We have an integrator who sets up walking therapy for children's clinics, one site at a time. They need a powered gait exoskeleton in a wheeled frame, for children who can't stand or walk unaided. The child should walk slowly around a real room, with one therapist alongside. We'd build 30 a year.

The children are 100 to 135 cm tall and weigh up to 35 kg. It has to fit thighs of 250 to 320 mm, lower legs of 240 to 310 mm, ankles 75 to 95 mm above the sole, hips 260 to 330 mm wide and shoe sizes 27 to 33. The therapist resizes it between children with ordinary hand tools. We want eight driven axes: hip forward, hip sideways, knee and ankle on each leg. Hips should go 20 degrees back and 95 forward, knees should bend 95 so that the child can sit, ankles should move 20 each way, and legs should open 20 degrees outward. Hip, knee and ankle need 180 degrees per second. The body has to be free to rise and fall with each step. It runs 2.5 hours on its own battery, and the whole thing should weigh 20 kg.

Treatment rooms are small: it must roll through an 850 mm clear doorway, the base can't be longer than 700 mm, and the frame should stay under 1.2 m so the therapist can reach over it. It mustn't tip on a 10 degree slope, with any child, standing or seated. If the power fails or someone hits the stop, the child must not end up on the floor. Therapists have their hands on the child's legs all the time, so I don't want moving gaps that can trap fingers.

## Design

**Loads from the brief**

1. The largest child puts 35 × 9.81 = 343 N into the harness. One relaxed leg weighs about 5.6 kg and loads the hip like 2.5 kg at the foot. The hung robot adds about 190 N, by estimate.

**Carrying a child who rises and sinks**

2. *An arch on two posts.* A ceiling track would tie the robot to one room. A single rear column would carry both posts' moments and stand where the therapist works. The arch is 650 mm wide and 1,068 mm high.

3. *The trunk slides freely on the posts, and collars catch it.* The legs lift the trunk. When they go limp, it sinks onto two collars, clamped and pinned to the posts, so the joints need no brakes. Each post takes about 270 N and 36 N m, an offset of 133 mm. Two bushes inside the 50 mm carriage head, 25 mm apart, would jam at a friction of 25/(2 × 133) = 0.09. A 232 mm sleeve sets them 210 mm apart, and the limit rises to 0.79, or about 0.4 with both legs raised.

4. *Slender aluminium posts.* A 20 × 2.5 mm tube sees 36,000/527 = 68 MPa, and twice that with both legs raised, against a yield of about 500, but leans about 3° under the largest child. The collars' pin holes pierce its sides, where fore-and-aft bending hardly strains it, but their scale is cut across its back, where it strains most, and must be printed instead. Steel would cut the lean to 1° and add 0.6 kg a post. I accept the lean.

5. *A base fixed far forward.* The joint centre of gravity lies about 125 mm ahead of the posts and 700 mm up, by estimate. With the front castors 270 mm ahead, the frame would tip forward at atan(121/700) = 10°, and below 3° with a large seated child. Sliding rails would cure that only if the operator set them. The front castors therefore stand 494 mm ahead and the rear ones 76 mm behind, which gives atan(345/700) = 26° forward and 14° backward. A screw's head before each T-block and the rear castor block behind it keep the rail from shifting.

6. *The exoskeleton slides out forward.* Two studs a side enter a flared slot, and a sprung pin locks each side. The worse stud takes about 40/0.040 + 130 = 1,130 N, and 2,030 with both legs raised.

**Eight axes beside a small leg**

7. *One unit for hip, knee and ankle.* A 70 W flat motor and a 160:1 strain-wave set lie on the joint's axis within a 74 mm ring. They give 0.128 × 160 × 0.73 = 15 N m continuously. The 40 N m peak needs 2.7 times rated current, about 8.5 A, and the servo allows 15 A. The reducer's peak rating must be confirmed.
   - Hip: a level leg on the longest links asks about 36 N m by estimate, 18 for the child and 18 for the hardware. It can pass through that pose, not hold it. A seated leg, knee bent, still asks about 21 N m by estimate, more than the 15 that it can hold, so a seated child's thighs need a bench.
   - Knee: carrying the child and the hung robot on one leg, bent 20°, asks about 533 × 0.33 × sin 10° = 31 N m, again only in passing.
   - Ankle: the child's weight on one forefoot, 100 mm ahead, asks 34 N m. With the hung robot it is 53, so push-off is partial.

8. *Springs between gear and leg.* A rigid 160:1 gear would take every spasm on its teeth. A lever pushes a slider between four 49 N/mm springs at 57 mm. At 40 N m they give 702/196 = 3.6 mm, or 3.6°, and a magnet on the slider measures torque.

9. *A fork round each joint.* A bush and a ball bearing, about 62 mm apart, take sideways loads. At 40 N m of abduction each sees 640 N, about 12 MPa on the bush.

10. *A ball screw for abduction.* Holding that leg 25° out takes about 36 × sin 25° = 15 N m, and some 3 more because the drives hang outside the axis, which is over the flexion unit's rating. The same motor, 3:1 gears and a 3 mm lead screw on a 50 mm arm give 314:1 and 33 N m.

**Fitting the next child**

11. *Links draw out in 10 mm steps.* A 30 × 12 mm bar slides in a milled channel, and a screw's plain tip drops into holes in the bar. A friction clamp could creep under a walking child.

12. *The harness hangs the child from groin straps.* In a slump one strap may take all 343 N, about 170 N an end, on 900 N buckles. The shoulder straps rise 180 mm with the headrest, and I allow 150 N forward on them.

**Power and cables**

13. Eight motors at 3.2 A draw 25.6 A, inside the 25.2 V, 7 Ah pack's 30 A. The stop button breaks both the relays and the drives' enable line. Cables loop behind the leg, held by clips, saddles and grommets, with 90 mm spare where a link draws out.

**Making 30 a year**

- Leg structure: mostly milled from 7075-T6; the stirrups are bent. The bars slide, so they are anodised. Pockets have cutter-sized corners.
- Frame: 6061 tube and milled blocks, slit where they pinch a tube. The posts are 7075, with their pin holes deburred for the bushes, and the bow is bent in T4.
- Back plate, head stem and link plates: laser cut, then drilled in jigs.
- Levers, shafts and pinions: 42CrMo4. Sliders: brass, which leaves the magnet's field alone.
- Covers: printed, since 30 sets don't repay a mould.
- Cuff shells: PP, bent over forms. Harness: cut and sewn.
- Bought: motors, reducers, ball screws, bearings, springs, servo modules, battery, castors and buckles.

**Assembly and service**

1. Build the base, posts and collars; lower the carriages on; fit the bow.
2. Aside, build the trunk and its boards, then the width slides.
3. Build each leg from the foot up, and bolt it to its crank from behind.
4. Lay the cables with their plugs on; close hoods, boxes and covers.
5. Slide the exoskeleton into the arch and screw the two sprung pins into their couplings; add groin straps, headrest and vest.

With the covers, outer cheek, sensor board and motor cap off, a flexion motor lifts out with its ring after six M3 and two M5 screws. A sandal comes off with five.

**Check against the brief**

- 35 kg child: to be tested. The posts carry the static load, but the coupling studs' bending under 2,030 N has to be worked out, and an ankle at its 40 N m peak can't hold child and robot on one forefoot. The limit is 40/533 = 0.075 m ahead of the ankle, so the controller must keep a lone foot's load within 0.070 m.
- Leg lengths: met, 240 to 330 and 230 to 320 mm. Ankle height: 70 to 100 mm, which covers the range, but one M6 bolt holds it by friction, and that grip is to be tested. Hip width: 240 to 350 mm, which covers the range, but its clamp levers also hold by friction, to be tested.
- Shoes: size 29 is fitted; 27 to 33 use the same foot plate, and their fit is to be tested.
- Resizing with hand tools: met, with knobs, levers, hex keys and a spanner.
- Eight driven axes: met.
- Sitting: missed without a bench under the thighs, since the hips can't hold both legs up for long.
- Walking round a room with one therapist: to be tested. The castors all swivel, but no joint turns the feet, so the therapist must steer.
- Ranges: missed outward near the floor, where the ankle's drive meets the base rail about 12° out on the smallest child and, at asin((301 − 125 − 109)/630), 6° on the largest. Otherwise met, hip 25 back and 110 forward, knee 110, ankle 25 each way, and 25 outward with the feet about 110 mm up. The 98 mm that the doorway leaves can't widen the frame enough. The controller must stop each leg short of the rail: would the buyer accept 20° with the feet raised? One leg swung inward alone touches the other's thigh straps about 3° before its stop. At each fitting the therapist therefore closes the legs until the straps almost touch, and the controller must allow no smaller angle between them.
- Speed: to be tested on a nearly empty pack. 180°/s needs 4,800 rpm, and 70 W at 0.128 N m is 5,220 at 24 V, but only 4,570 on seven cells at 3 V. The controller must therefore end a walk above 22.1 V, and the 2.5 hours be tested to there. Abduction is rated at 60°/s.
- Free rise and fall: met, 278 mm with the collars at their lowest mark and 68 mm at their highest.
- 2.5 hours: to be tested; the pack allows 176/2.5 = 70 W on average.
- 20 kg: missed, about 23 kg by estimate. Eight drives with their springs and housings account for much of it. Smaller drives would weaken the joints: would the buyer accept 23 kg?
- Doorway: met, 752 mm with the castors swung outward. Base: met, 694 mm with the castors swung outward. Frame height: met, 1,068 mm; behind the tallest child the headrest rises above it, to about 1,300 mm.
- 10° slope: to be tested. With the front castors 434 mm ahead, the frame would hold by estimate, at worst to 11° with both legs raised, but the posts' lean, doubled to about 6° by those legs, could use up more than that last degree. Above the T-blocks, 162 mm up, such a lean moves the centre of gravity at most (700 − 162) × tan 6° = 57 mm forward, so the castors stand 60 mm further ahead. Backward, the smallest child, at about 15 kg, puts the centre of gravity about 110 mm ahead and 500 mm up, by estimate, and the frame holds to atan((110 + 52)/500) = 18°. Sideways it holds to atan((314 − 24)/700) = 22°. Whether 60 mm is enough and the long rails are strong and stiff enough is to be tested. The stop screw's hole pierces each rail's underside just ahead of the T-block, where the front castor's push strains it most: about 100 × 461/614 = 75 MPa, roughly tripled at the hole. That can crack 6061-T6 in time, so the hole must move to the rail's side, and the test must look for cracks there.
- Power failure: to be tested. A clamp alone could slip, so the plain tip of an index screw also locks each collar in the post, where 270 N on 6 × 2.5 mm make 18 MPa. The collars hold the child up only if they are set to the child. Before each walk the controller must therefore bend the knees slowly, and refuse to start unless the joints' springs show that the collars have taken the load before the trunk has sunk 40 mm. A clamp can pass that trial with its screw's tip outside the hole, so the therapist must also see that both screws are fully in. This trial sink and the drilled posts must be tested.
- Finger traps: missed. Hips and knees are open behind, closing to about 14 mm in a stride and 2 mm at the ends of travel. Carriage and collar close too as the trunk sinks. Gaiters must cover all these gaps; their room has to be worked out. The ankle's drive also closes on the base rail as a leg opens, where no gaiter fits and the controller must keep a gap.
- 30 a year: met, with no dedicated moulds or dies.

**Open points**

- The model that follows has no gaiters, bench or controller software yet, and still has the rails' stop holes underneath and the posts' cut scale.
- These changes, the coupling studs' bending, the legs' room beside the rails, the buyer's answers on that and on the weight, and the tests of the rails and collars hold up its release.

design.py (build123d, millimetres) builds the pieces and their assembly, and ends with product, the parts list, where each made piece names the folder of its shop programs. Its other words: bodies: what moves as one, the first standing still; joins: how the copies of a body hold; joints: a tree, each at 0 in the pose drawn; stops: copies that meet at the end of a range; loops: pins that close a linkage; couples: gears, screws, belts and cables; rolls: how it runs on the floor; springs: their two ends; order: each copy with the way it comes from, and how far; show: about six seconds of the product at work; along: threaded on before the wire is fixed; slings: cloth or cord fast to two bodies; carries: the load of its use; yearly: how many are made in a year; spec: the ratings, loads, sizes and flows of such a product; drives: what moves each axis; tools: tool points with their payload; harnesses: wires and cables with their ends, holds and runs, cut to length. Part 1 of 5:

FILE: design.py
"""Paediatric gait exoskeleton with eight driven axes, hung in a wheeled arch."""
import math
from contextlib import contextmanager
from functools import cache

from build123d import *


# Arch and base. x is the child's left, y is backward, and the posts stand at y = 0.
FRAME_WIDTH, BOW_D, BOW_WALL, BOW_R, BOW_RISE = 650, 22, 2.5, 62, 82
POST_X = (FRAME_WIDTH - BOW_D) / 2
POST_D, POST_WALL, POST_FOOT, POST_TOP = 20, 2.5, 131, 975
SPIGOT_D, SPIGOT_HEAD, SPIGOT_DOWN, SPIGOT_UP, SPIGOT_SCREW, SPIGOT_PIN = 14.7, 16.7, 40, 19, 18, 9
RAIL_D, RAIL_WALL, RAIL_Z, RAIL_SET_BACK = 25, 1.5, 116, 12
CASTOR_Y = (-494, 76)  # far enough forward for a child with both legs raised; the rear blocks stand against the T-blocks
CASTOR_HIGH, CASTOR_TRAIL, WHEEL_D, WHEEL_WIDE = 98, 24, 75, 24
BLOCK_HALF, BLOCK_NOSE, BLOCK_TAIL, BLOCK_SEAM_Z = 15, 32, 46, -12
BLOCK_EAR, BLOCK_CLAMP, BLOCK_SAW = (24, -26), (35, -19.5), (63, 54.5, -20)  # y, z of the pinch ears and their screw; d, y, z of the slit
PINCH = 0.05  # play of a bore that is slit and drawn shut
TEE_HALF, TEE_LONG, TEE_TOP, TEE_EAR, SLIT, TEE_BOLT_Z, TEE_SLIT_Z = 16, 30, 46, 33, 1.5, 32, 18
TEE_CLAMPS = [(-11, -24), (11, -24)]
TAPPING_HEAD, TAPPING_CORE = 5.5, 2.3
RAIL_STOP = (0, -TEE_LONG - TAPPING_HEAD / 2, -RAIL_D / 2)  # a screw's head keeps the rail from slipping back
COLLAR_D, COLLAR_HIGH, COLLAR_Z, COLLAR_SCREW_Y, COLLAR_SEAT = 42, 14, 425, 14.5, 7
POST_TICKS, TICK_WIDE, TICK_DEEP = [COLLAR_Z - POST_FOOT + step for step in range(0, 211, 10)], 1.6, 0.3  # the collars' scale, behind the posts
SLEEVE_D, SLEEVE_BORE, SLEEVE_NECK, SLEEVE_TUBE = 38, 33, 36, 32
SLEEVE_BUSH_LONG, SLEEVE_BUSH_FLANGE = 25, 2
HEAD_SIDE, HEAD_LOW, HEAD_HIGH, SOCKET_D, SOCKET_REACH, SOCKET_BOLT, SOCKET_SEAT = 44, -27, 23, 35, 64, 50, 16
ARM_Z, ARM_D, ARM_WALL, ARM_INNER, ARM_OUTER = 650, 22, 3, 121, 288
COUPLING_X, COUPLING_HALF, COUPLING_Y, COUPLING_TOP, LATCH = 129, 18, (-24, 62), 33, (40, 12)
COUPLING_BOLT, COUPLING_GAP = 6, 0.3
PLATE_X = (97, COUPLING_X - COUPLING_HALF - COUPLING_GAP)
RAMP_DEEP, RAMP_ANGLE = 5.5, 30  # the plates' rear edges centre them between the couplings, and lift the latch pins
RAMP_LONG = RAMP_DEEP / math.tan(math.radians(RAMP_ANGLE))
STUD_Z = -7
COUPLING_SCREWS, COUPLING_STUDS = [(104, y) for y in (-16, 16, 47)], [(-4, STUD_Z), (36, STUD_Z)]
STUD_NECK, STUD_HEAD, T_SLOT = (8, 4), (13, 3.1), (14, 4)  # DIN 923 M6, and the slot that it slides in
STUD_LIP, NECK_SLOT, LIP_LEAD = STUD_NECK[1] - COUPLING_GAP, STUD_NECK[0] + 0.2, 1
THROAT = (-11, STUD_Z)
MOUTH = [(THROAT[0] - 24, STUD_Z + rise) for rise in (11, -5)]  # the slot flares from its throat toward these
LATCH_PIN, LATCH_STROKE, LATCH_THREAD, LATCH_HEXAGON, LATCH_HOLE = 6, 6, 35, 6, (6.4, 5.5)

# Trunk.
ABDUCTION_X, ABDUCTION_Z = 100, 564
HIP_Y, HIP_OUT = -153, 40
WIDTH_TRAVEL = (-20, 35)  # 240 to 350 between the hips
DECK_Z, DECK_T, DECK_BACK = ABDUCTION_Z + 58, 8, 74
DECK_TOP = DECK_Z + DECK_T
BACK_Y, BACK_T, BACK_PAD_Z, PAD_T, PAD_ROUND = -52, 4, 590, 22, 10
SPINE_HALF, SPINE_LOW = 36, 578
SPINE_TOP_SCREWS = [(x, y) for x in (-28, 28) for y in (-44, -24)]
BEAM_HALF, BEAM_Y, BEAM_UP, BEAM_SCREWS = 155, -16, 35, (-27, 27)
BACK_SCREWS = [(-27, 586), (27, 586), (-50, DECK_Z + 4), (50, DECK_Z + 4)]
HOUSING_HALF, HOUSING_WALL, HOUSING_TOP, HOUSING_LOW_TOP, HOUSING_EAR = 85, 2, 756, 680, 4
HOUSING_SCREWS = [(x, y) for x in (-90, 90) for y in (-14, 55)]
BATTERY, BATTERY_Y = (134, 68, 40), 6
HATCH_SCREWS = [(-76, DECK_TOP + 30), (76, DECK_TOP + 30)]
SLOPE_TOP_Y, SLOPE_FOOT_Y = -20, 30
STOP_X, SWITCH_X, JACK_X = 0, -52, 52
MAIN_BOARD, POWER_BOARD, STANDOFF = (56, 72), (66, 104), 6
MAIN_BOARD_HOLES, POWER_BOARD_HOLES = ([(s * (wide / 2 - 4), t * (high / 2 - 4)) for s in (-1, 1) for t in (-1, 1)] for wide, high in (MAIN_BOARD, POWER_BOARD))
TRUNK_BOARDS = [("Main board", (48, 688), MAIN_BOARD_HOLES), ("Power board", (-48, 694), POWER_BOARD_HOLES)]  # x, z
STANDOFFS = [(x + dx, z + dz) for _, (x, z), holes in TRUNK_BOARDS for dx, dz in holes]
DECK_CLIP = (68, -36)
CLAMP_BAR, CLAMP_HOLES, CLAMP_T = (14, 92), (-38, -17, 17, 38), 4  # they grip the cloth on the back plate
SIDE_CLAMP_AT, SEAT_CLAMP_Z = (96, 680), 514  # x, z
SIDE_SCREWS = [(SIDE_CLAMP_AT[0], SIDE_CLAMP_AT[1] + step) for step in CLAMP_HOLES]
SEAT_SCREWS = [(x, SEAT_CLAMP_Z) for x in CLAMP_HOLES]
HEAD_PAD, HEAD_PAD_Z = (146, 80), 876
STEM_KNOB_Z, STEM_GUIDE_Z, STEM_SCREWS, STEM_HALF, STEM_T, STEM_TRAVEL = 808, 778, (-12, 12), 12, 6, 180
STEM_ROOM, STEM_WALL = 0.6, 1.6  # the stem's shut way through housing, deck and spine, which drains below
SHOULDER_X, YOKE_Z = 52, (833, 862)  # the stem's yoke takes the shoulder straps up with the headrest
CAM_BUCKLE, CAM_FLOOR, CAM_BITE, CAM_PIVOT, CAM_HOLES = (33, 34), 2.5, 0.3, (24, 8.5), [(-6.5, 8), (6.5, 8)]
YOKE_SCREWS = [(s * SHOULDER_X + x, YOKE_Z[0] + z) for s in (1, -1) for x, z in CAM_HOLES]

# Flexion unit. Its own frame: Z along the axis and outward, Y toward the hood, X backward on the left leg.
RING_D, FOOT_Y, FOOT_HALF = 74, -38, 21
CHEEK_T, LEVER_Z, LEVER_T = 5, 5.5, 5
NECK_T, NECK_Y = LEVER_Z + LEVER_T, 40  # the cheek is thick from here to its bar
GEAR_RING_Z, MOTOR_RING_Z = (11, 28), (29, 50)
ROLLER, ROLLER_Z = (40, 51, 5), 11.5  # crossed-roller ring RAU 4005
HUB_COLLAR, SEAL_BORE = 44, 43.7  # the sealing washer's lip is stretched over the output hub's collar
PIVOT_BUSH, OUTER_BEARING = (15, 17, 23), (20, 27, 4)  # a plain bush's bore, outside and flange; 6704
PILOT_BEARING, PILOT_Z = (6, 13, 5), 14.6  # 686, takes the wave generator's thrust
SPLINE_D, SPLINE_Z, SPLINE_PCD = 70, (25, 31), 62  # size 20 short strain-wave set
FLEX_Z, FLEX_BOSS, FLEX_BORE, FLEX_PCD, WAVE_BORE, WAVE_Z, RATIO = 17, 3, 16, 24, 20, (25.4, 30.6), 160
MOTOR_D, MOTOR_LONG, MOTOR_Z, MOTOR_PILOT, MOTOR_PCD = 42.8, 26.7, 34, 16, 22  # 70 W flat motor
MOTOR_SHAFT, MOTOR_SHAFT_LONG, MOTOR_LEAD, MOTOR_PLATE = 4, 13, (25, 7.5), 3
MOTOR_FLAT, MOTOR_FLAT_LONG = 1.5, 6  # from the shaft's axis
HUB_SCREW_Z, ANKLE_OUTLET, LEAD_SLOT = 23, 60, 6
FOOT_SCREWS = [(-9.5, 43.5), (9.5, 43.5)]  # x, z
CAP_D, CAP_SPIGOT, CAP_TOP, TAB_TOP = 62, 54, 62.5, 57
TAB_SCREWS = [(-16.5, -43), (16.5, -43)]
HOOD_HALF, HOOD_WALL, HOOD_TOP, HOOD_ROOF, HOOD_END, VISOR = 34, 5, 68, 64.5, 63, 42  # square at its outer top edge, over the sensor board
HOOD_HIGH_SCREWS, HOOD_LOW_SCREWS = [(-29, 63), (29, 63)], [(-31.5, 44), (31.5, 44)]
HOOD_PANEL, HOOD_PANEL_DEEP = (-26, 26, 36, 59, 3.5), 1  # sunk into the top of the knee's and the ankle's hood
OUTER_CHEEK_T, LID_T, LID_POCKET = 4, 2.5, 1.3
LID_SCREWS = [(-20, 48), (20, 48), (0, -17.5)]
ROD_D, ROD_Y, ROD_Z, PIVOT_D, PIVOT_Y = 6, 48, (21, 40), 6, 57
ROD_MIDDLE, ROD_RECESS, GUIDE_D = sum(ROD_Z) / 2, 0.5, 8
FINGER_ROOT, FORK_ROOT, FORK_WIDE, FORK_DEEP = 4, 2.5, PIVOT_D + 0.04, 6.7  # the radii under the lever's finger and its prongs, and their slot
SLIDER_HALF, SLIDER_Z, SLIDER_TRAVEL = 5.5, (LEVER_Z + LEVER_T + FINGER_ROOT, 50.5), 4.5
FINGER_HALF, FINGER_Y, FINGER_FORK = 5.2, (53.8, 61.5), 5  # the lever's finger pushes midway between the rods
SEAT_X, SEAT_LUG = 26, 19  # the spring seats
SPRING_D, SPRING_FREE = 16, 25  # ISO 10243 blue, 49 N/mm
SPRING_FITTED, GUIDE_LONG, ROD_LONG = SEAT_X - SLIDER_HALF, 2 * (SEAT_X - SLIDER_TRAVEL), 2 * (SEAT_X + ROD_RECESS)
LUG_Y, FRONT_LUG_Z, REAR_LUG_Z = 60.5, (ROD_Z[0], ROD_MIDDLE), (ROD_MIDDLE, ROD_Z[1])
LIMIT_R, LIMIT_MARGIN = 31, 0.5  # the limit pin's circle, and its run past the range in degrees
SENSOR_BOARD, SENSOR_Y, SENSOR_Z, TORQUE_MAGNET = (36, 32), 47.5, 54.5, (12, 5, 3)
ANGLE_BOARD, ANGLE_BOARD_Y, ANGLE_BOARD_T, STACKER_Y, SOCKET_HIGH = (16, 48), 17, 1, 36, 8.5
ANGLE_BOARD_Z = HOOD_END + OUTER_CHEEK_T + LID_POCKET - ANGLE_BOARD_T
ANGLE_MAGNET, ANGLE_MAGNET_Z = (6, 2.5), 62.3  # on the joint's axis: 80 mT at the chip
SENSOR_HOLES = [(-10, 12.5), (10, 12.5)]
HOOD_OUTLET = (51, 58.4)  # y, z
HIP_HOOD = 85  # the hip's hood lies this far back from upright

# Links, in the frame of the unit above them.
THIGH, SHANK, LINK_TRAVEL = 240, 230, 90
BAR_WIDE, BAR_T, BAR_GAP, GROOVE_WIDE, GROOVE_DEEP, PLAY = 30, 12, 39, 6.1, 2, 0.1
INDEX_PITCH, INDEX_DEEP, INDEX_DOG = 10, 4.5, 7.5  # the holes in the groove's floor, and the screw's plain tip
LINK_END, LINK_T, BRIDGE_Y, LOCK_Y, LOCK_WALL = -161, 16, -50, -147, 9
PLATE_T, VENT_Y = 4, (-54, -62, -70, -78)
PLATE_SCREWS = [(x, y) for x in (-18, 18) for y in (-45, -126, -155)]
BOX_HALF, BOX_Y, BOX_TOP, BOX_WALL = 29, (-122, -48), 60, 2
BOX_SCREW_X, BOX_SCREW_Y = 25, (-58, -112)
GLAND_Y, GLAND_Z, GLAND_D, GLAND_WALL = (-64, -78, -92, -106), 50, 8, 3
JOINT_BOARD, JOINT_BOARD_Y, JOINT_BOARD_Z, BOARD_T = (42, 66), -85, 24, 1.6
JOINT_BOARD_HOLES = [(x, y) for x in (-17.5, 17.5) for y in (-29, 29)]
SERVO, SERVO_Y = (36.8, 23.8, 7), (12, -12)
CUFF_Y, CUFF_REACH, CUFF_ARM_T, CUFF_ARM_HIGH, CUFF_KNOB_X, CROSS_T, CROSS_SCREWS = -135, 66, 6, 20, 41, 7, (-15, 15)
HOLDER_X, HOLDER_HALF, HOLDER_ROOF = (26, 49), 19.5, 3  # the cuff arm plugs into it
HOLDER_SCREWS = [(x, y) for x in (32, 44) for y in (-15, 15)]
CUFF_FLAT, SHELL_T, LINER_T, WEBBING_T = 14, 3, 5, 2
THIGH_CUFF_R, THIGH_CUFF_SIDE, THIGH_CUFF_IN, SHIN_CUFF_R, SHIN_CUFF_IN = 45, 20, 80, 37, 57
THIGH_STRAP_Z, SHIN_STRAP_Z, RIVET_ANGLE, RIVET_Z, RIVET_HOLE = (-10, -55), (33, -42), 50, (-5, 5), 3.2
LOOP_REACH, LOOP_BAR, LOOP_T, CUFF_TAB_LAP = 21, 4, 2, 15  # the cuffs' straps turn back through riveted loops, and end in hook tabs
THIGH_STRAP_WIDE, THIGH_TAB, SHIN_STRAP_WIDE, SHIN_TAB = 30, 100, 20, 80
HOOK_T = 1
PATCH = (28, 25, HOOK_T)  # hook tape

# Foot: z up from the sole, under the ankle axis.
SHOE_SIZE = 29  # Paris points. Sandals of 27 to 33 are made on the same foot plate, and changed at its five screws
LONGER, WIDER, HEEL_WIDER = ((SHOE_SIZE - 29) * step for step in (20 / 3, 1.25, 0.5))  # the grading of the length, and of each side at ball and heel
SANDAL_STRAP_WIDE, RING_WIRE, RING_PITCH = 20, 3, 9
ANKLE_HEIGHT, ANKLE_HEIGHTS = 78, (70, 100)
OUTSOLE_T, FOOT_PLATE_T, FOOTBED_T = 5, 8, 3
FOOTBED_Z = OUTSOLE_T + FOOT_PLATE_T + FOOTBED_T
SOLE_SCREW_Z = OUTSOLE_T + FOOT_PLATE_T / 2
STIRRUP_R, STIRRUP_T, HEEL_Y, STIRRUP_FRONT = 34, 4, 24, -26
STIRRUP_SCREWS, UPRIGHT_SCREWS, UPRIGHT_T, STIRRUP_END, STIRRUP_Z = (-18, 14), (-18, -2, 14), 8, 8.5, (2, 32)
STIRRUP_KEEPER = (16, 25)  # y, z of the screw that keeps the stirrup on its upright while the sandal is out
BOLT_NECK = 4.6  # DIN 603 M6
HEIGHT_BOLT_Y, TONGUE_END, TONGUE_TOP = -61, -70, 8
KEY_WIDE, KEY_HIGH = 11, 4  # the bracket's rib in the upright's groove takes the ankle's torque

# Abduction drive: from its axis, x outward, y backward, z up
CRANK_Y, CRANK_HALF, CRANK_SLOT, CRANK_SCREWS, SHAFT_PCD = (-48, -32), 20, 4, (-11, 11), 28
SLIDE_Y, SLIDE_BEARING, SLIDE_LOCK_X = (-26, 5), (17, 30, 13), -10
SLIDE_X, SLIDE_LOW, SLIDE_STRIP = (-43, 32), -20, (75, 11, 0.5)
SLIDE_GAP = SLIDE_STRIP[2] + PLAY / 2
SLIDE_TOP = BEAM_UP + BAR_WIDE / 2 + SLIDE_GAP
SLIDE_CAP_SCREWS = [(x, y) for x in (-36, 25) for y in (-21.3, 0.8)]
CRANK_PIN_R, CRANK_PIN_D, CRANK_PIN_DEEP = 25, 8, 5
ABDUCTION_BOARD, ABDUCTION_BOARD_X, ABDUCTION_BOARD_HOLES, PILLAR = (26, 36), 13, [(-8, 12.5), (8, 12.5)], 45
SHAFT_END, COVER_BACK, COVER_WALL, COVER_X, COVER_OUTLET = 46, 61, 1.8, 35, 53
GUARD_Y, GUARD_SCREWS = -4.3, [(-38, -27), (-24, -30)]
DRIVE_Y, ARM_REACH, FORK_HALF, CARRIER_HALF, CASE_PIVOT = 27, 50, 21, 15, (-46, -50)
MODULE, PINION_TEETH, WHEEL_TEETH, SCREW_LEAD = 0.8, 21, 63, 3
GEAR_CENTRES = MODULE * (PINION_TEETH + WHEEL_TEETH) / 2
CASE_Z, CASE_R, TRUNNION_D, TRUNNION_Y = (-11, -8), 28.5, 14, (-53.2, -29)
PINION_Z, WHEEL_Z, GEAR_SCREW_Z = (-17, -11.5), (-17, -12), -19.3
SCREW_BEARING, PAN_SCREWS = (6, 17, 6), [(22, -23), (22, 23)]
COVER_SCREWS = [(4, 28), (4, 40)]
RIB_X, SADDLE_T, SADDLE_SCREWS, SADDLE_WAYS = 87, 6, [(-4, 5), (4, 5)], (19, 30)
BUS_D, MOTOR_CABLE_D, SENSOR_CABLE_D = 5.2, 4.3, 2.7

# Ranges from the straight leg, and the stance: abduction, hip, knee, ankle.
RANGES = {"abduction": (-10, 25), "hip": (-25, 110), "knee": (0, 110), "ankle": (-25, 25)}
STANCE = {"left": {"abduction": 4, "hip": 3, "knee": 13, "ankle": 10}, "right": {"abduction": 4, "hip": 3, "knee": 10, "ankle": 7}}

EAST, WEST, NORTH, SOUTH, UP, DOWN = (1, 0, 0), (-1, 0, 0), (0, 1, 0), (0, -1, 0), (0, 0, 1), (0, 0, -1)
ALONG_X = Plane.YZ  # sketch in y, z
ALONG_Y = Plane((0, 0, 0), (1, 0, 0), (0, -1, 0))  # sketch in x, z
PRESS, JOURNAL_PRESS = 0.02, 0.01  # a seat's undersize for a bearing or dowel, and a journal's oversize
BOND, SLIP = 0.03, 0.02  # play for retaining compound, and of a journal or seat that slides off its bearing
PITCH = {2.5: 0.45, 3: 0.5, 4: 0.7, 5: 0.8, 6: 1.0, 8: 1.25, 10: 1.5, 18: 1.0}
CLEARANCE = {2.5: 2.9, 3: 3.4, 4: 4.5, 5: 5.5, 6: 6.6}
CAP_HEAD = {2.5: 4.5, 3: 5.5, 4: 7, 5: 8.5, 6: 10}
KEY = {2.5: 2, 3: 2.5, 4: 3, 5: 4, 6: 5}


# ---------------------------------------------------------------- sketches and features

def outline(*corners):
    """A closed sketch through corners (x, y), or (x, y, radius) where they are rounded."""
    spots, runs = [Vector(c[0], c[1]) for c in corners], []
    for k, corner in enumerate(corners):
        here = spots[k]
        if len(corner) < 3:
            runs.append([here])
            continue
        back, on = (spots[k - 1] - here).normalized(), (spots[(k + 1) % len(spots)] - here).normalized()
        half = math.acos(back.dot(on)) / 2
        leg = corner[2] / math.tan(half)
        runs.append([here + back * leg, here + (back + on).normalized() * (corner[2] / math.sin(half) - corner[2]), here + on * leg])
    return closed(runs)


def around(*circles):
    """A closed sketch of tangents, anticlockwise round circles (x, y, radius); a negative radius is a hollow."""
    normals, runs = [], []
    for a, b in zip(circles, circles[1:] + circles[:1]):
        normals.append(math.atan2(b[1] - a[1], b[0] - a[0]) - math.acos((a[2] - b[2]) / math.dist(a[:2], b[:2])))
    for k, (x, y, r) in enumerate(circles):
        sweep = math.copysign((math.copysign(1, r) * (normals[k] - normals[k - 1])) % math.tau, r)
        turns = [normals[k - 1] + sweep * f for f in ((0, 0.5, 1) if r else (0,))]
        runs.append([Vector(x + r * math.cos(t), y + r * math.sin(t)) for t in turns])
    return closed(runs)


def closed(runs):
    edges = []
    for run, after in zip(runs, runs[1:] + runs[:1]):
        if len(run) == 3:
            edges.append(Edge.make_three_point_arc(*run))
        if (after[0] - run[-1]).length > 1e-6:
            edges.append(Edge.make_line(run[-1], after[0]))
    return Face(Wire(edges))


def both_sides(*corners):
    """An outline that is symmetric about x = 0, from its +x half."""
    return outline(*corners, *[(-c[0], *c[1:]) for c in reversed(corners) if c[0]])


def rect(x0, x1, y0, y1, r=0):
    return outline(*[(x, y, r) if r else (x, y) for x, y in ((x0, y0), (x1, y0), (x1, y1), (x0, y1))])


def circle(d, x=0, y=0):
    return Face(Wire.make_circle(d / 2, Plane((x, y, 0))))


def slot(a, b, wide):
    return around((*a, wide / 2), (*b, wide / 2))


def polar(r, angle):
    return r * math.cos(math.radians(angle)), r * math.sin(math.radians(angle))


def bolt_circle(d, count, first=0):
    return [polar(d / 2, first + 360 * k / count) for k in range(count)]


def arc_slot(r, start, end, wide):
    outer = [Vector(polar(r + wide / 2, a)) for a in (start, (start + end) / 2, end)]
    inner = [Vector(polar(r - wide / 2, a)) for a in (end, (start + end) / 2, start)]
    tips = [Vector(polar(r, a)) + Vector(polar(wide / 2, a + turn)) for a, turn in ((end, 90), (start, -90))]
    return closed([outer, [outer[2], tips[0], inner[0]], inner, [inner[2], tips[1], outer[0]]])


def pad(sketch, start, end, plane=Plane.XY, mode=Mode.ADD):
    """Extrudes a sketch between two places on the axis that stands square to its plane."""
    way = Vector(*map(abs, plane.z_dir))
    extrude(Pos(way * start) * (plane * sketch), end - start, dir=way, mode=mode)


def pocket(sketch, start, end, plane=Plane.XY):
    pad(sketch, start, end, plane, Mode.SUBTRACT)


def trim(sketch, start, end, plane=Plane.XY):
    pad(sketch, start, end, plane, Mode.INTERSECT)


def spun(profile):
    return Solid.revolve(Face(Wire.make_polygon([(d / 2, 0, z) for d, z in profile])), 360, Axis.Z)


def turned(outside, inside=None):
    """Revolves about Z between two profiles of (diameter, z), both rising in z."""
    inside = inside or [(0, outside[0][1]), (0, outside[-1][1])]
    revolve(Face(Wire.make_polygon([(d / 2, 0, z) for d, z in [*outside, *reversed(inside)]])), Axis.Z)


def sink(spots, way, profile):
    tool = spun([(0, 0), *profile] + ([(0, profile[-1][1])] if profile[-1][0] else []))
    add([Plane(spot, z_dir=way).location * tool for spot in spots], mode=Mode.SUBTRACT)


def drilled(spots, way, d, depth):
    sink(spots, way, [(d, 0), (d, depth)])


def seat(spots, way, d, depth, lead=0.4):
    """A bored or reamed hole with its lead-in."""
    sink(spots, way, [(d + 2 * lead, 0), (d, lead), (d, depth)])


def tapped(spots, way, size, depth):
    """A blind thread, and its core hole two pitches deeper."""
    core, floor = size - PITCH[size], depth + 2 * PITCH[size]
    sink(spots, way, [(size, 0), (size, depth), (core, depth), (core, floor), (0, floor + core / 2 / math.tan(math.radians(70)))])


def counterbored(spots, way, size, head, depth):
    wide = CAP_HEAD[size] + (0.5 if size < 5 else 1)
    sink(spots, way, [(wide, 0), (wide, head), (CLEARANCE[size], head), (CLEARANCE[size], depth)])


def countersunk(spots, way, size, depth):
    wide = 2.24 * size  # ISO 10642
    sink(spots, way, [(wide, 0), (CLEARANCE[size], (wide - CLEARANCE[size]) / 2), (CLEARANCE[size], depth)])


def at_x(x, spots):
    return [(x, y, z) for y, z in spots]


def at_y(y, spots):
    return [(x, y, z) for x, z in spots]


def at_z(z, spots=((0, 0),)):
    return [(x, y, z) for x, y in spots]


def rim(builder, axis=Axis.Z, end=-1):
    """The outer edges of the last flat face along an axis."""
    return builder.faces().filter_by(axis).sort_by(axis)[end].outer_wire().edges()


def mirrored(part):
    with BuildPart() as other:
        add(part)
        mirror(about=Plane.YZ, mode=Mode.REPLACE)
    return other.part


class Course:
    """The middle line of a bent sheet in XY: a start, a heading, and legs of (length, turn in degrees)."""

    def __init__(self, start, heading, legs):
        self.start, self.heading, self.legs = start, heading, [leg for leg in legs if leg[0] > 1e-6]
        self.length = sum(length for length, _ in legs)

    @classmethod
    def through(cls, *corners):
        """From corners (x, y, radius) between two ends (x, y)."""
        ways = [math.degrees(math.atan2(b[1] - a[1], b[0] - a[0])) for a, b in zip(corners, corners[1:])]
        legs, used = [], 0
        for k in range(1, len(corners) - 1):
            turn = (ways[k] - ways[k - 1] + 180) % 360 - 180
            tangent = corners[k][2] * math.tan(math.radians(abs(turn) / 2))
            legs += [(math.dist(corners[k - 1][:2], corners[k][:2]) - used - tangent, 0), bent(turn, corners[k][2])]
            used = tangent
        return cls(corners[0], ways[0], [*legs, (math.dist(corners[-2][:2], corners[-1]) - used, 0)])

    @classmethod
    def both_ways(cls, *half):
        """Symmetric about x = 0, from the corners and the end of its +x half."""
        return cls.through(*[(-x, *rest) for x, *rest in reversed(half)], *half)

    @classmethod
    def over(cls, start, *rounds, end):
        """Taut between two ends (x, y) over rounds (x, y, radius); it turns right on a negative radius."""
        circles, ways, legs = [(*start, 0), *rounds, (*end, 0)], [], []
        for (x, y, r), (u, v, q) in zip(circles, circles[1:]):
            free = math.sqrt((u - x) ** 2 + (v - y) ** 2 - (q - r) ** 2)
            ways.append(math.degrees(math.atan2(v - y, u - x) - math.atan2(q - r, free)))
            if r:
                legs.append(bent((ways[-1] - ways[-2]) % math.copysign(360, r), abs(r)))
            legs.append((free, 0))
        return cls(start, ways[0], legs)

    def beside(self, aside, start=0, end=math.inf):
        """The stretch from start to end, moved to its left by aside."""
        legs, way, s = [], self.heading, 0
        for length, turn in self.legs:
            first, final = (min(max(station - s, 0), length) / length for station in (start, end))
            legs.append(((length - aside * math.radians(turn)) * (final - first), turn * (final - first)))
            way, s = way + turn * first, s + length
        return Course(self.at(start, aside), way, legs)

    def at(self, s, aside=0):
        """The point at s along the line, moved to its left by aside."""
        spot, way = Vector(self.start) + Vector(polar(min(s, 0), self.heading)), self.heading
        for length, turn in [*self.legs, (math.inf, 0)]:
            run = min(max(s, 0), length)
            swing = turn * run / length
            chord = 2 * length / math.radians(turn) * math.sin(math.radians(swing / 2)) if turn else run
            spot, way, s = spot + Vector(polar(chord, way + swing / 2)), way + swing, s - run
        return spot + Vector(polar(aside, way + 90))

    def section(self, t):
        sides = []
        for aside in (-t / 2, t / 2):
            runs, s = [[self.at(0, aside)]], 0
            for length, turn in self.legs:
                runs.append([self.at(s + length * f, aside) for f in ((0, 0.5, 1) if turn else (1,))])
                s += length
            sides.append(runs)
        return closed(sides[0] + [run[::-1] for run in reversed(sides[1])])


def in_plan(spot):
    return spot.X, spot.Y


def bent(turn, r):
    return math.radians(abs(turn)) * r, turn


def eased(rows, f):
    """The values of rows (f, a, b) at f, on a curve that doesn't overshoot them."""
    rates = [[(v - u) / (b[0] - a[0]) for u, v in zip(a[1:], b[1:])] for a, b in zip(rows, rows[1:])]
    slopes = [[2 * p * q / (p + q) if p * q > 0 else 0 for p, q in zip(a, b)] for a, b in zip(rates, rates[1:])]
    first, final = ([(3 * rate - slope) / 2 for rate, slope in zip(rates[end], slopes[end])] for end in (0, -1))
    slopes = [first, *slopes, final]
    k = min(max(sum(row[0] <= f for row in rows) - 1, 0), len(rows) - 2)
    h = rows[k + 1][0] - rows[k][0]
    t = (f - rows[k][0]) / h
    return [(1 + 2 * t) * (1 - t) ** 2 * a + t * (1 - t) ** 2 * h * p + t * t * (3 - 2 * t) * b + t * t * (t - 1) * h * q
            for a, b, p, q in zip(rows[k][1:], rows[k + 1][1:], slopes[k], slopes[k + 1])]


def tailor(course, t, rows, symmetric=False):
    """Trims a bent sheet to flowing edges: rows of (share of its length, lower z, upper z)."""
    if symmetric:
        rows = [*rows, *[(1 - f, low, high) for f, low, high in reversed(rows) if f < 0.5]]
    count = 2 * round(course.length / 10)
    stations = [-0.5 + (course.length + 1) * k / count for k in range(count + 1)]
    for edge, away in enumerate((DOWN, UP)):
        rails = [Edge.make_spline([course.at(s, aside) + Vector(0, 0, eased(rows, s / course.length)[edge]) for s in stations], parameters=stations) for aside in (-t / 2 - 2, t / 2 + 2)]
        add(Solid.extrude(Face.make_surface_from_curves(*rails), 200 * Vector(away)), mode=Mode.SUBTRACT)


# ---------------------------------------------------------------- arch, base and carriage

@cache
def make_bow():
    with BuildPart() as bow:
        with BuildLine(Plane.XZ) as line:
            FilletPolyline((-POST_X, 0), (-POST_X, BOW_RISE), (POST_X, BOW_RISE), (POST_X, 0), radius=BOW_R)
        with BuildSketch(Plane((-POST_X, 0, 0))):
            Circle(BOW_D / 2)
            Circle(BOW_D / 2 - BOW_WALL, mode=Mode.SUBTRACT)
        sweep(path=line.wire())
    return bow.part


SPIGOT = [(SPIGOT_D - 2, -SPIGOT_DOWN), (SPIGOT_D, 1 - SPIGOT_DOWN), (SPIGOT_D, 0), (SPIGOT_HEAD, 0), (SPIGOT_HEAD, SPIGOT_UP - 1), (SPIGOT_HEAD - 2, SPIGOT_UP)]


@cache
def make_spigot():
    with BuildPart() as spigot:
        turned(SPIGOT)
        drilled([(0, SPIGOT_D / 2, -SPIGOT_SCREW)], SOUTH, 4, SPIGOT_D)
        drilled([(SPIGOT_D / 2, 0, -SPIGOT_PIN)], WEST, 6 - PRESS, SPIGOT_D)
    return spigot.part


@cache
def make_post():
    long = POST_TOP - POST_FOOT
    with BuildPart() as post:
        pad(circle(POST_D), 0, long)
        pocket(circle(POST_D - 2 * POST_WALL), 0, long)
        drilled([(POST_D / 2, 0, RAIL_Z + TEE_BOLT_Z - POST_FOOT)], WEST, CLEARANCE[6], POST_D)
        drilled([(0, POST_D / 2, long - SPIGOT_SCREW)], SOUTH, CLEARANCE[4], POST_D / 2)
        drilled([(POST_D / 2, 0, long - SPIGOT_PIN)], WEST, 6 - PRESS, POST_D)
        drilled([(POST_D / 2, 0, z + COLLAR_HIGH / 2) for z in POST_TICKS], WEST, GROOVE_WIDE, POST_D)  # for the collars' index screws
        for z in POST_TICKS:
            pocket(slot((-POST_D, z), (POST_D, z), TICK_WIDE), POST_D / 2 - TICK_DEEP, POST_D, ALONG_Y)
    return post.part


RAIL_ENDS = (CASTOR_Y[0] + RAIL_SET_BACK, CASTOR_Y[1] - RAIL_SET_BACK)


@cache
def make_rail():
    with BuildPart() as rail:
        pad(circle(RAIL_D), *RAIL_ENDS, ALONG_Y)
        pocket(circle(RAIL_D - 2 * RAIL_WALL), *RAIL_ENDS, ALONG_Y)
        drilled([RAIL_STOP], UP, TAPPING_CORE, 2 * RAIL_WALL)
    return rail.part


@cache
def make_tee_block():
    with BuildPart() as tee:
        pad(both_sides((20, -TEE_EAR, 5), (20, -16, 6.5), (TEE_LONG, -16, 2), (TEE_LONG, 16, 2), (17, 16, 6.5), (17, TEE_TOP, 2)), -TEE_HALF, TEE_HALF, ALONG_X)
        for x0, x1 in ((9, TEE_HALF), (-TEE_HALF, -9)):
            pocket(rect(-TEE_LONG, TEE_LONG, -TEE_EAR, -16), x0, x1, ALONG_X)
        seat([(0, -TEE_LONG, 0)], NORTH, RAIL_D + 0.1, 2 * TEE_LONG)
        seat(at_z(TEE_TOP), DOWN, POST_D + PINCH, RAIL_Z + TEE_TOP - POST_FOOT)
        for low, high in ((-TEE_EAR, 0), (TEE_SLIT_Z, TEE_TOP)):
            pocket(rect(-TEE_LONG, TEE_LONG, low, high), -SLIT / 2, SLIT / 2, ALONG_X)
        drilled(at_x(9, TEE_CLAMPS), WEST, CLEARANCE[5], 9)
        drilled(at_x(0, TEE_CLAMPS), WEST, 5, 9)
        counterbored([(TEE_HALF, 0, TEE_BOLT_Z)], WEST, 6, 2, TEE_HALF)
        drilled([(0, 0, TEE_BOLT_Z)], WEST, 6, TEE_HALF)
    return tee.part


@cache
def make_castor_block():
    """On the rail's axis, over the castor's stem; the rail comes in from +y."""
    under = CASTOR_HIGH - RAIL_Z
    with BuildPart() as block:
        pad(both_sides((BLOCK_HALF, -30, 2), (BLOCK_HALF, 8, 16), (0, 19, 10)), -BLOCK_NOSE, BLOCK_TAIL, ALONG_Y)
        pocket(rect(-20, 20, -25, BLOCK_EAR[0]), -32, under)
        pocket(rect(-20, 20, BLOCK_EAR[0], BLOCK_TAIL), -32, BLOCK_EAR[1])
        pocket(circle(*BLOCK_SAW), -SLIT / 2, SLIT / 2, ALONG_X)
        seat([(0, BLOCK_TAIL, 0)], SOUTH, RAIL_D + PINCH, BLOCK_TAIL - RAIL_SET_BACK)
        tapped(at_z(under), UP, 10, 18)
        pocket(rect(-BLOCK_HALF, BLOCK_HALF, BLOCK_SEAM_Z, BLOCK_SEAM_Z + TICK_WIDE), -BLOCK_NOSE, TICK_DEEP - BLOCK_NOSE, ALONG_Y)
        counterbored(at_x(BLOCK_HALF, [BLOCK_CLAMP]), WEST, 5, 5, BLOCK_HALF)
        drilled(at_x(0, [BLOCK_CLAMP]), WEST, 5, BLOCK_HALF)
    return block.part


@cache
def make_collar():
    with BuildPart() as collar:
        pad(circle(COLLAR_D), 0, COLLAR_HIGH)
        chamfer(rim(collar), 0.4)
        seat(at_z(COLLAR_HIGH), DOWN, POST_D + PLAY, COLLAR_HIGH)
        pocket(rect(-SLIT / 2, SLIT / 2, 0, COLLAR_D), 0, COLLAR_HIGH)
        pocket(outline((-COLLAR_SEAT, 30), (-30, 30), (-30, 7.5), (-COLLAR_SEAT - 4, 7.5, 2), (-COLLAR_SEAT, 9, 2)), 0, COLLAR_HIGH)  # the lever's seat
        drilled([(0, COLLAR_SCREW_Y, COLLAR_HIGH / 2)], WEST, CLEARANCE[6], COLLAR_D / 2)
        drilled([(0, COLLAR_SCREW_Y, COLLAR_HIGH / 2)], EAST, 6, COLLAR_D / 2)
        drilled([(COLLAR_D / 2, 0, COLLAR_HIGH / 2)], WEST, 8, COLLAR_D)  # M8 on both sides, so that one collar serves either post
    return collar.part


SLEEVE_Z = COLLAR_Z + COLLAR_HIGH + SLEEVE_BUSH_FLANGE
SLEEVE_LONG, SLEEVE_SHOULDER = ARM_Z + HEAD_HIGH - SLEEVE_Z, ARM_Z + HEAD_LOW - SLEEVE_Z
SLEEVE = ([(SLEEVE_D - 1, 0), (SLEEVE_D, 0.5), (SLEEVE_D, SLEEVE_SHOULDER), (SLEEVE_NECK + 0.05, SLEEVE_SHOULDER), (SLEEVE_NECK + 0.05, SLEEVE_LONG - 1), (SLEEVE_NECK - 0.8, SLEEVE_LONG)],
          [(SLEEVE_BORE + 0.8, 0), (SLEEVE_BORE, 0.4), (SLEEVE_BORE, SLEEVE_BUSH_LONG), (SLEEVE_TUBE, SLEEVE_BUSH_LONG + 1),
           (SLEEVE_TUBE, SLEEVE_LONG - SLEEVE_BUSH_LONG - 1), (SLEEVE_BORE, SLEEVE_LONG - SLEEVE_BUSH_LONG), (SLEEVE_BORE, SLEEVE_LONG - 0.4), (SLEEVE_BORE + 0.8, SLEEVE_LONG)])
SLEEVE_BUSH = ([(SLEEVE_NECK, -SLEEVE_BUSH_FLANGE), (SLEEVE_NECK, 0), (SLEEVE_BORE + 0.08, 0), (SLEEVE_BORE + 0.08, SLEEVE_BUSH_LONG - 2), (SLEEVE_BORE - 1, SLEEVE_BUSH_LONG - 1)],
               [(POST_D + 1.1, -SLEEVE_BUSH_FLANGE), (POST_D + 0.35, 0.5 - SLEEVE_BUSH_FLANGE), (POST_D + 0.35, SLEEVE_BUSH_LONG - 1.5), (POST_D + 1.1, SLEEVE_BUSH_LONG - 1)])


@cache
def make_sleeve():
    with BuildPart() as sleeve:
        turned(*SLEEVE)
        drilled([(0, 0, SLEEVE_BUSH_LONG / 2)], NORTH, 3, SLEEVE_D)  # for the screw that keeps the lower bush in
    return sleeve.part


@cache
def make_sleeve_bush():
    with BuildPart() as bush:
        turned(*SLEEVE_BUSH)
    return bush.part


@cache
def make_left_carriage_head():
    half = HEAD_SIDE / 2
    with BuildPart() as head:
        pad(outline((-half, -half), (half, -half, 5), (half, half, 5), (-half, half)), HEAD_LOW, HEAD_HIGH)
        pad(circle(SOCKET_D), -SOCKET_REACH, -half, ALONG_X)
        chamfer(rim(head, Axis.X, 0), 1)
        seat(at_z(HEAD_LOW), UP, SLEEVE_NECK, HEAD_HIGH - HEAD_LOW)
        seat([(-SOCKET_REACH, 0, 0)], EAST, ARM_D + 0.1, SOCKET_REACH - POST_X + ARM_OUTER)
        counterbored([(-SOCKET_BOLT, 0, HEAD_HIGH)], DOWN, 6, HEAD_HIGH - SOCKET_SEAT, HEAD_HIGH)
        drilled([(-SOCKET_BOLT, 0, 0)], DOWN, 6, SOCKET_D / 2)
        drilled([(0, -half, 0)], NORTH, 5, half)
    return head.part


@cache
def make_side_arm():
    with BuildPart() as arm:
        pad(circle(ARM_D), ARM_INNER, ARM_OUTER)
        pocket(circle(ARM_D - 2 * ARM_WALL), ARM_INNER, ARM_OUTER)
        drilled(at_y(ARM_D / 2, [(0, COUPLING_X + COUPLING_BOLT), (0, POST_X - SOCKET_BOLT)]), SOUTH, 6.1, ARM_D)
    return arm.part


def slot_mouth(wide):
    return around(*[(*spot, wide / 2) for spot in (THROAT, *MOUTH)])


@cache
def make_left_coupling():
    """On the side arm's axis. The exoskeleton slides into its flared T-slot from the front; at the slot's blind end the plunger in its tower drops in."""
    front, rear = COUPLING_Y
    lip = STUD_LIP - COUPLING_HALF
    with BuildPart() as coupling:
        pad(outline((front, -19, 2), (rear, -19, 2), (rear, COUPLING_TOP, 8), (22, COUPLING_TOP, 3), (15, 19, 7), (front, 19, 10)), -COUPLING_HALF, COUPLING_HALF, ALONG_X)
        chamfer(rim(coupling, Axis.X), 1.5)
        pocket(rect(20, 55, -14, 3, 7), -6, COUPLING_HALF, ALONG_X)
        for wide, start in ((NECK_SLOT, -COUPLING_HALF), (T_SLOT[0], lip)):
            pocket(slot(THROAT, COUPLING_STUDS[1], wide), start, lip + T_SLOT[1], ALONG_X)
            pocket(slot_mouth(wide), start, lip + T_SLOT[1], ALONG_X)
        extrude(ALONG_X.offset(lip) * slot_mouth(NECK_SLOT + 2 * LIP_LEAD), LIP_LEAD, dir=WEST, taper=45, mode=Mode.SUBTRACT)  # draws the studs' heads in behind the lips
        seat([(COUPLING_HALF, 0, 0)], WEST, ARM_D + 0.1, COUPLING_X + COUPLING_HALF - ARM_INNER)
        counterbored([(COUPLING_BOLT, 0, 19)], DOWN, 6, 3, 19)
        drilled([(COUPLING_BOLT, 0, 0)], DOWN, 6, 20)
        drilled(at_x(COUPLING_HALF, [LATCH]), WEST, 10.5, 20)
        drilled(at_x(-COUPLING_HALF, [LATCH]), EAST, 10, 2 * COUPLING_HALF)
    return coupling.part


@cache
def make_left_coupling_plate():
    """Stands on the deck's edge, at the side arm's height."""
    front, rear = COUPLING_Y
    floor = DECK_TOP - ARM_Z
    with BuildPart() as plate:
        pad(outline((front, floor), (rear, floor), (rear, COUPLING_TOP, 8), (4, COUPLING_TOP, 8), (front, 12, 8)), *PLATE_X, ALONG_X)
        pad(outline((-7, floor), (48, floor), (48, floor + 10, 3), (-7, floor + 10, 3)), HOUSING_HALF + 1, PLATE_X[0], ALONG_X)
        pocket(outline((PLATE_X[1], rear - RAMP_LONG), (PLATE_X[1], rear), (PLATE_X[1] - RAMP_DEEP, rear)), floor, COUPLING_TOP)
        pocket(rect(2, 55, 1, 28, 8.5), PLATE_X[0], PLATE_X[0] + 6, ALONG_X)
        seat(at_x(PLATE_X[1], [LATCH]), WEST, *LATCH_HOLE)
        tapped(at_x(PLATE_X[1], COUPLING_STUDS), WEST, 6, 10.6)
        tapped(at_z(floor, COUPLING_SCREWS), UP, 6, 14)
    return plate.part


# ---------------------------------------------------------------- trunk

def stem_way(grow=0):
    half = STEM_HALF + STEM_ROOM + grow
    return both_sides((half, BACK_Y), (half, BACK_Y + STEM_T + STEM_ROOM + grow, 1.6 + grow))


@cache
def make_deck():
    edge, (front, rear) = PLATE_X[1] + 2, COUPLING_Y
    with BuildPart() as deck:
        pad(both_sides((HOUSING_HALF + 3, BACK_Y, 3), (HOUSING_HALF + 3, front, 10), (edge, front, 3), (edge, rear, 3), (HOUSING_HALF + 12, rear, 10), (HOUSING_HALF, DECK_BACK, 3)), 0, DECK_T)
        for s in (1, -1):
            pocket(rect(s * 3, s * 70, -14, 67, 9), 0, DECK_T - 2)
            countersunk(at_z(0, [(s * x, y) for x, y in COUPLING_SCREWS]), UP, 6, DECK_T)
            drilled([(s * DECK_CLIP[0], DECK_CLIP[1] + 10, DECK_T)], DOWN, 3, DECK_T)
        pocket(stem_way(), 0, DECK_T)
        countersunk(at_z(DECK_T, SPINE_TOP_SCREWS), DOWN, 5, DECK_T)
        drilled(at_z(0, HOUSING_SCREWS), UP, 3, DECK_T)
        tapped(at_y(BACK_Y, [(x, z - DECK_Z) for x, z in BACK_SCREWS[2:]]), NORTH, 4, 11)
    return deck.part


@cache
def make_spine():
    with BuildPart() as spine:
        pad(both_sides((SPINE_HALF, SPINE_LOW - DECK_Z, 4), (SPINE_HALF, 0)), BACK_Y, BEAM_Y, ALONG_Y)
        pocket(rect(-19, 19, SPINE_LOW - DECK_Z + 6, -6, 9), BACK_Y, BEAM_Y, ALONG_Y)
        pocket(rect(-STEM_HALF - 1, STEM_HALF + 1, BACK_Y, BACK_Y + STEM_T + 1), SPINE_LOW - DECK_Z, 0)
        tapped(at_z(0, SPINE_TOP_SCREWS), DOWN, 5, 14)
        tapped([(x, BEAM_Y, ABDUCTION_Z + BEAM_UP - DECK_Z) for x in BEAM_SCREWS], SOUTH, 6, 15)
        tapped(at_y(BACK_Y, [(x, z - DECK_Z) for x, z in BACK_SCREWS[:2]]), NORTH, 4, 11)
    return spine.part


@cache
def make_pelvic_beam():
    lock = ABDUCTION_X + SLIDE_LOCK_X
    with BuildPart() as beam:
        pad(rect(-BEAM_HALF, BEAM_HALF, -BAR_WIDE / 2, BAR_WIDE / 2, 2), 0, BAR_T)
        for s in (1, -1):
            pocket(slot(*[(s * (lock + end), 0) for end in WIDTH_TRAVEL], GROOVE_WIDE), BAR_T - GROOVE_DEEP, BAR_T)
        drilled([(x, 0, BAR_T) for x in BEAM_SCREWS], DOWN, CLEARANCE[6], BAR_T)
    return beam.part


HARNESS_SCREWS = [(s * x, z) for s in (1, -1) for x, z in SIDE_SCREWS] + SEAT_SCREWS


def back_outline(inset, low):
    return both_sides((108 - inset, low, 14), (108 - inset, 730 - inset / 2, 40), (58 - inset / 2, 826 - inset, 40))


@cache
def make_back_plate():
    """Flat, with y as the height above the floor and z forward. It is the rear housing's front wall, and shuts the boards off from the child."""
    with BuildPart() as plate:
        pad(back_outline(5, BACK_PAD_Z + 2), 0, BACK_T)
        pad(rect(-62, 62, 505, 600, 14), 0, BACK_T)
        pocket(rect(-46, 46, 523, 572, 10), 0, BACK_T)
        countersunk(at_z(BACK_T, BACK_SCREWS), DOWN, 4, BACK_T)
        drilled(at_z(0, STANDOFFS), UP, 3, BACK_T)
        drilled(at_z(0, HARNESS_SCREWS), UP, 4, BACK_T)
        drilled(at_z(0, [(0, STEM_KNOB_Z), (0, STEM_GUIDE_Z)]), UP, 4, BACK_T)
    return plate.part


@cache
def make_clamp_bar():
    with BuildPart() as bar:
        pad(board_outline(CLAMP_BAR, r=4), 0, CLAMP_T)
        drilled([(0, y, 0) for y in CLAMP_HOLES], UP, CLEARANCE[4], CLAMP_T)
    return bar.part


def housing_profile(inset):
    lean = inset * 0.55
    return outline((BACK_Y - inset, -inset), (DECK_BACK - inset, -inset), (DECK_BACK - inset, HOUSING_LOW_TOP - DECK_TOP - inset, 6 - inset),
                   (SLOPE_FOOT_Y - lean, HOUSING_LOW_TOP - DECK_TOP - inset, 6 + inset), (SLOPE_TOP_Y - lean, HOUSING_TOP - DECK_TOP - inset, 10 - inset), (BACK_Y - inset, HOUSING_TOP - DECK_TOP - inset))


PANEL = Plane((0, (SLOPE_TOP_Y + SLOPE_FOOT_Y) / 2, (HOUSING_TOP + HOUSING_LOW_TOP) / 2 - DECK_TOP), EAST, (0, HOUSING_TOP - HOUSING_LOW_TOP, SLOPE_FOOT_Y - SLOPE_TOP_Y))


@cache
def make_rear_housing():
    """Stands on the deck against the back plate; the battery slides into its tunnel from behind."""
    inside, bay = HOUSING_HALF - HOUSING_WALL, BATTERY[0] / 2 + 0.3
    with BuildPart() as housing:
        pad(housing_profile(0), -HOUSING_HALF, HOUSING_HALF, ALONG_X)
        pocket(housing_profile(HOUSING_WALL), -inside, inside, ALONG_X)
        for s in (1, -1):  # the tunnel's walls, its end stops and the screw bosses
            pad(outline((s * 55, BATTERY_Y - 2.6), (s * (bay + 2), BATTERY_Y - 2.6), (s * (bay + 2), 60), (s * (inside + 1), 60), (s * (inside + 1), DECK_BACK - 1), (s * 55, DECK_BACK - 1)), 0, BATTERY[2] + 2.7)
        for x, y in HOUSING_SCREWS:
            pad(outline((x * 0.93, y - 5), (x * 1.05, y - 5, 4), (x * 1.05, y + 5, 4), (x * 0.93, y + 5)), 0, HOUSING_EAR)
        pocket(rect(-bay, bay, BATTERY_Y - 0.2, DECK_BACK), 0, BATTERY[2] + 0.3)
        drilled(at_z(0, HOUSING_SCREWS), UP, CLEARANCE[3], HOUSING_EAR)
        drilled(at_y(DECK_BACK, [(x, z - DECK_TOP) for x, z in HATCH_SCREWS]), SOUTH, 5, 10)
        pad(stem_way(STEM_WALL), 0, HOUSING_TOP - DECK_TOP)
        pocket(stem_way(), 0, HOUSING_TOP - DECK_TOP)
        pocket(slot((DECK_CLIP[1], 0), (DECK_CLIP[1], 7), 11), -HOUSING_HALF, HOUSING_HALF, ALONG_X)
        extrude(PANEL * circle(22.4, STOP_X), 4, dir=-PANEL.z_dir, mode=Mode.SUBTRACT)  # IEC 60947-5-1 cut-out
        extrude(PANEL * circle(8.3, JACK_X), 4, dir=-PANEL.z_dir, mode=Mode.SUBTRACT)
        extrude(PANEL * rect(SWITCH_X - 9.6, SWITCH_X + 9.6, -6.45, 6.45), 4, dir=-PANEL.z_dir, mode=Mode.SUBTRACT)
    return housing.part

@cache
def make_battery_hatch():
    with BuildPart() as hatch:
        pad(rect(-82, 82, 0, 45, 4), 0, 2)
        drilled(at_z(0, [(x, z - DECK_TOP) for x, z in HATCH_SCREWS]), UP, CLEARANCE[4], 2)
    return hatch.part


def board_outline(size, grow=0, r=0):
    x, y = (side / 2 + grow for side in size)
    return rect(-x, x, -y, y, r)


def bare_board(size, holes=(), d=0, t=BOARD_T):
    with BuildPart() as board:
        pad(board_outline(size), 0, t)
        if holes:
            drilled(at_z(0, holes), UP, d, t)
    return board.part


@cache
def make_main_board():
    return bare_board(MAIN_BOARD, MAIN_BOARD_HOLES, 3.2)


@cache
def make_power_board():
    return bare_board(POWER_BOARD, POWER_BOARD_HOLES, 3.2)


@cache
def make_joint_board():
    return bare_board(JOINT_BOARD, JOINT_BOARD_HOLES, 2.7)


@cache
def make_sensor_board():
    return bare_board(SENSOR_BOARD, SENSOR_HOLES, 2.7)


@cache
def make_angle_board():
    return bare_board(ANGLE_BOARD, t=ANGLE_BOARD_T)


@cache
def make_abduction_board():
    return bare_board(ABDUCTION_BOARD, ABDUCTION_BOARD_HOLES, 3.2)


@cache
def make_head_stem():
    reach, (low, high) = SHOULDER_X + CAM_BUCKLE[0] / 2, YOKE_Z
    with BuildPart() as stem:
        pad(both_sides((STEM_HALF, STEM_GUIDE_Z - STEM_TRAVEL - 9, 6), (STEM_HALF, low, 8), (reach, low, 3), (reach, high, 3), (STEM_HALF, high, 8), (STEM_HALF, HEAD_PAD_Z + 22, 6)), 0, STEM_T)
        pocket(slot((0, STEM_GUIDE_Z - STEM_TRAVEL + 0.4), (0, STEM_KNOB_Z - 0.4), 5), 0, STEM_T)
        drilled([(0, HEAD_PAD_Z + y, 0) for y in STEM_SCREWS] + at_z(0, YOKE_SCREWS), UP, 4, STEM_T)
    return stem.part


def head_outline(grow):
    return rect(-HEAD_PAD[0] / 2 - grow, HEAD_PAD[0] / 2 + grow, -HEAD_PAD[1] / 2 - grow, HEAD_PAD[1] / 2 + grow, 24 + grow)


@cache
def make_head_shell():
    with BuildPart() as shell:
        pad(head_outline(2.5), 0, 14)
        chamfer(rim(shell, end=0), 2)
        pocket(head_outline(0.1), BACK_T, 14)
        countersunk([(0, y, BACK_T) for y in STEM_SCREWS], DOWN, 4, BACK_T)
    return shell.part


@cache
def make_head_pad():
    with BuildPart() as cushion:
        pad(head_outline(0), 0, PAD_T)
        fillet(rim(cushion), PAD_ROUND)
    return cushion.part


@cache
def make_back_pad():
    with BuildPart() as cushion:
        pad(Pos(0, -BACK_PAD_Z) * back_outline(0, BACK_PAD_Z), 0, PAD_T)
        fillet(rim(cushion), PAD_ROUND)
    return cushion.part


# ---------------------------------------------------------------- harness: cut flat, and bent as it is worn

PELVIC_T, CLOTH_T, BINDING_T, BINDING_WIDE, PIPING = 20, 4, 0.8, 5, 3
ON_CLOTH = (CLOTH_T + WEBBING_T) / 2
PAD_FACE, BELT_SIDE, BELT_FRONT, VEST_FRONT = BACK_Y - BACK_T, 110, -150, -160
PELVIC_COURSE = Course.both_ways((96, PAD_FACE - PELVIC_T / 2, 40), (99, -112))
GROIN_TURN, SEAT_KNEE = 14, Vector(99, -129)
SEAT_COURSE = Course.through((-42, SEAT_KNEE.Y), (-112, SEAT_KNEE.Y, 14), *[(s * 108.5, BACK_Y + CLOTH_T / 2, 46) for s in (-1, 1)], (112, -117, 7), (*in_plan(SEAT_KNEE), 7),
                             in_plan(SEAT_KNEE + Vector(polar(44, 270 + GROIN_TURN))))
BELT_HALF = [(HOUSING_HALF + 1, BACK_Y + CLOTH_T / 2), (BELT_SIDE, BACK_Y + CLOTH_T / 2, 6.5), (BELT_SIDE, BELT_FRONT, 46)]
BELT_COURSE = Course.through(*BELT_HALF, (0.5, BELT_FRONT))
BELT_EDGES = [(0, 632, 672), (0.12, 630, 672), (0.4, 590, 672), (0.7, 582, 670), (1, 582, 668)]
FLAP_Y, FLAP_SIDE = BELT_FRONT + ON_CLOTH, BELT_SIDE - ON_CLOTH - HOOK_T
FLAP_COURSE = Course.through((-60, FLAP_Y), (-14, FLAP_Y, 20), (-4, FLAP_Y + HOOK_T, 20), (FLAP_SIDE, FLAP_Y + HOOK_T, 42), (FLAP_SIDE, PAD_FACE - PAD_T - 1.5, 12), (42, PAD_FACE - PAD_T - 1.5))
CORSET_PATCHES = [(x, z) for x in (17, 47) for z in (611, 639)]
WING_COURSE = Course.through(*BELT_HALF[:2], (BELT_SIDE, -114, 50), (86, -138))
WING_EDGES = [(0, 686, 736), (0.26, 685, 738), (0.5, 680, 760), (0.72, 677, 750), (1, 712, 734)]
SIDE_STRAP_COURSE = Course.through((79, VEST_FRONT - 1), (BELT_SIDE + 3, VEST_FRONT - 1, 29), (BELT_SIDE + 3, -72))
BUCKLE_PLACE, BUCKLE_BAR, WEBBING_WIDE, FOLD_R = Plane((60, VEST_FRONT - CLOTH_T / 2, 670), EAST, SOUTH).location * Rot(0, 0, 55), 22.5, 25, 3.2
ROUND_BAR = [(BUCKLE_BAR - FOLD_R, 1, FOLD_R), (BUCKLE_BAR - FOLD_R, 8, FOLD_R), (27, 8, 5), (35, 3.05, 5)]  # along the buckle, and off the vest
BUCKLE_TAB_COURSE = Course.through((52, 1), *ROUND_BAR, (52, 3.05))
PULL_COURSE = Course.through((40, 1), *ROUND_BAR, (64, 3.05, FOLD_R), (64, 10, FOLD_R), (30, 10))  # its spare 80 mm is folded back
GROIN_WEBBING_COURSE = Course.through((86, 1), *ROUND_BAR, (86, 3.05, FOLD_R), (86, 10, FOLD_R), (34, 10))  # its spare 125 mm is folded back
VEST_COURSE = Course.through((-64, 828), (-92, 828, 16), (VEST_FRONT, 712, 60), (VEST_FRONT, 652))  # y, z
VEST_EDGES = [(0, 38, 66), (0.15, 35, 72), (0.3, 30, 76), (0.46, 17, 70), (0.58, 7, 61), (0.68, 7, 61), (0.82, 7, 74), (0.92, 7, 78), (1, 7, 72)]
ZIP_COURSE = Course.through((-143, 741), (VEST_FRONT, 712, 60), (VEST_FRONT, 660))
SHOULDER_LAP, CAM_STRAP_Y, PULL_Z = 54, BACK_Y + STEM_T + CAM_FLOOR + WEBBING_T / 2, 890
SHOULDER_COURSE = Course.over(in_plan(VEST_COURSE.at(SHOULDER_LAP, -ON_CLOTH)), (*in_plan(VEST_COURSE.at(VEST_COURSE.legs[0][0], 16)), -16 - ON_CLOTH), (CAM_STRAP_Y - 4, 835, 4),
                              (CAM_STRAP_Y + 8, 878, -8), (-23, 841, FOLD_R), (-23, PULL_Z - FOLD_R, FOLD_R), end=(-48, PULL_Z))  # past its cam buckle, its spare 170 mm is folded away
TAIL_Y = -35.5
TAIL_COURSE = Course.through((42, PULL_Z + WEBBING_T), (87, PULL_Z + WEBBING_T, 9), (104, 868, 16), (80, 830, 12), (68, 830))  # x, z
HANGING_X, HANGING_Y, BUCKLE_HIGH, LEFT_BUCKLE_Z, RIGHT_BUCKLE_Z = -58, SEAT_KNEE.Y - CLOTH_T, 9, 598, 613
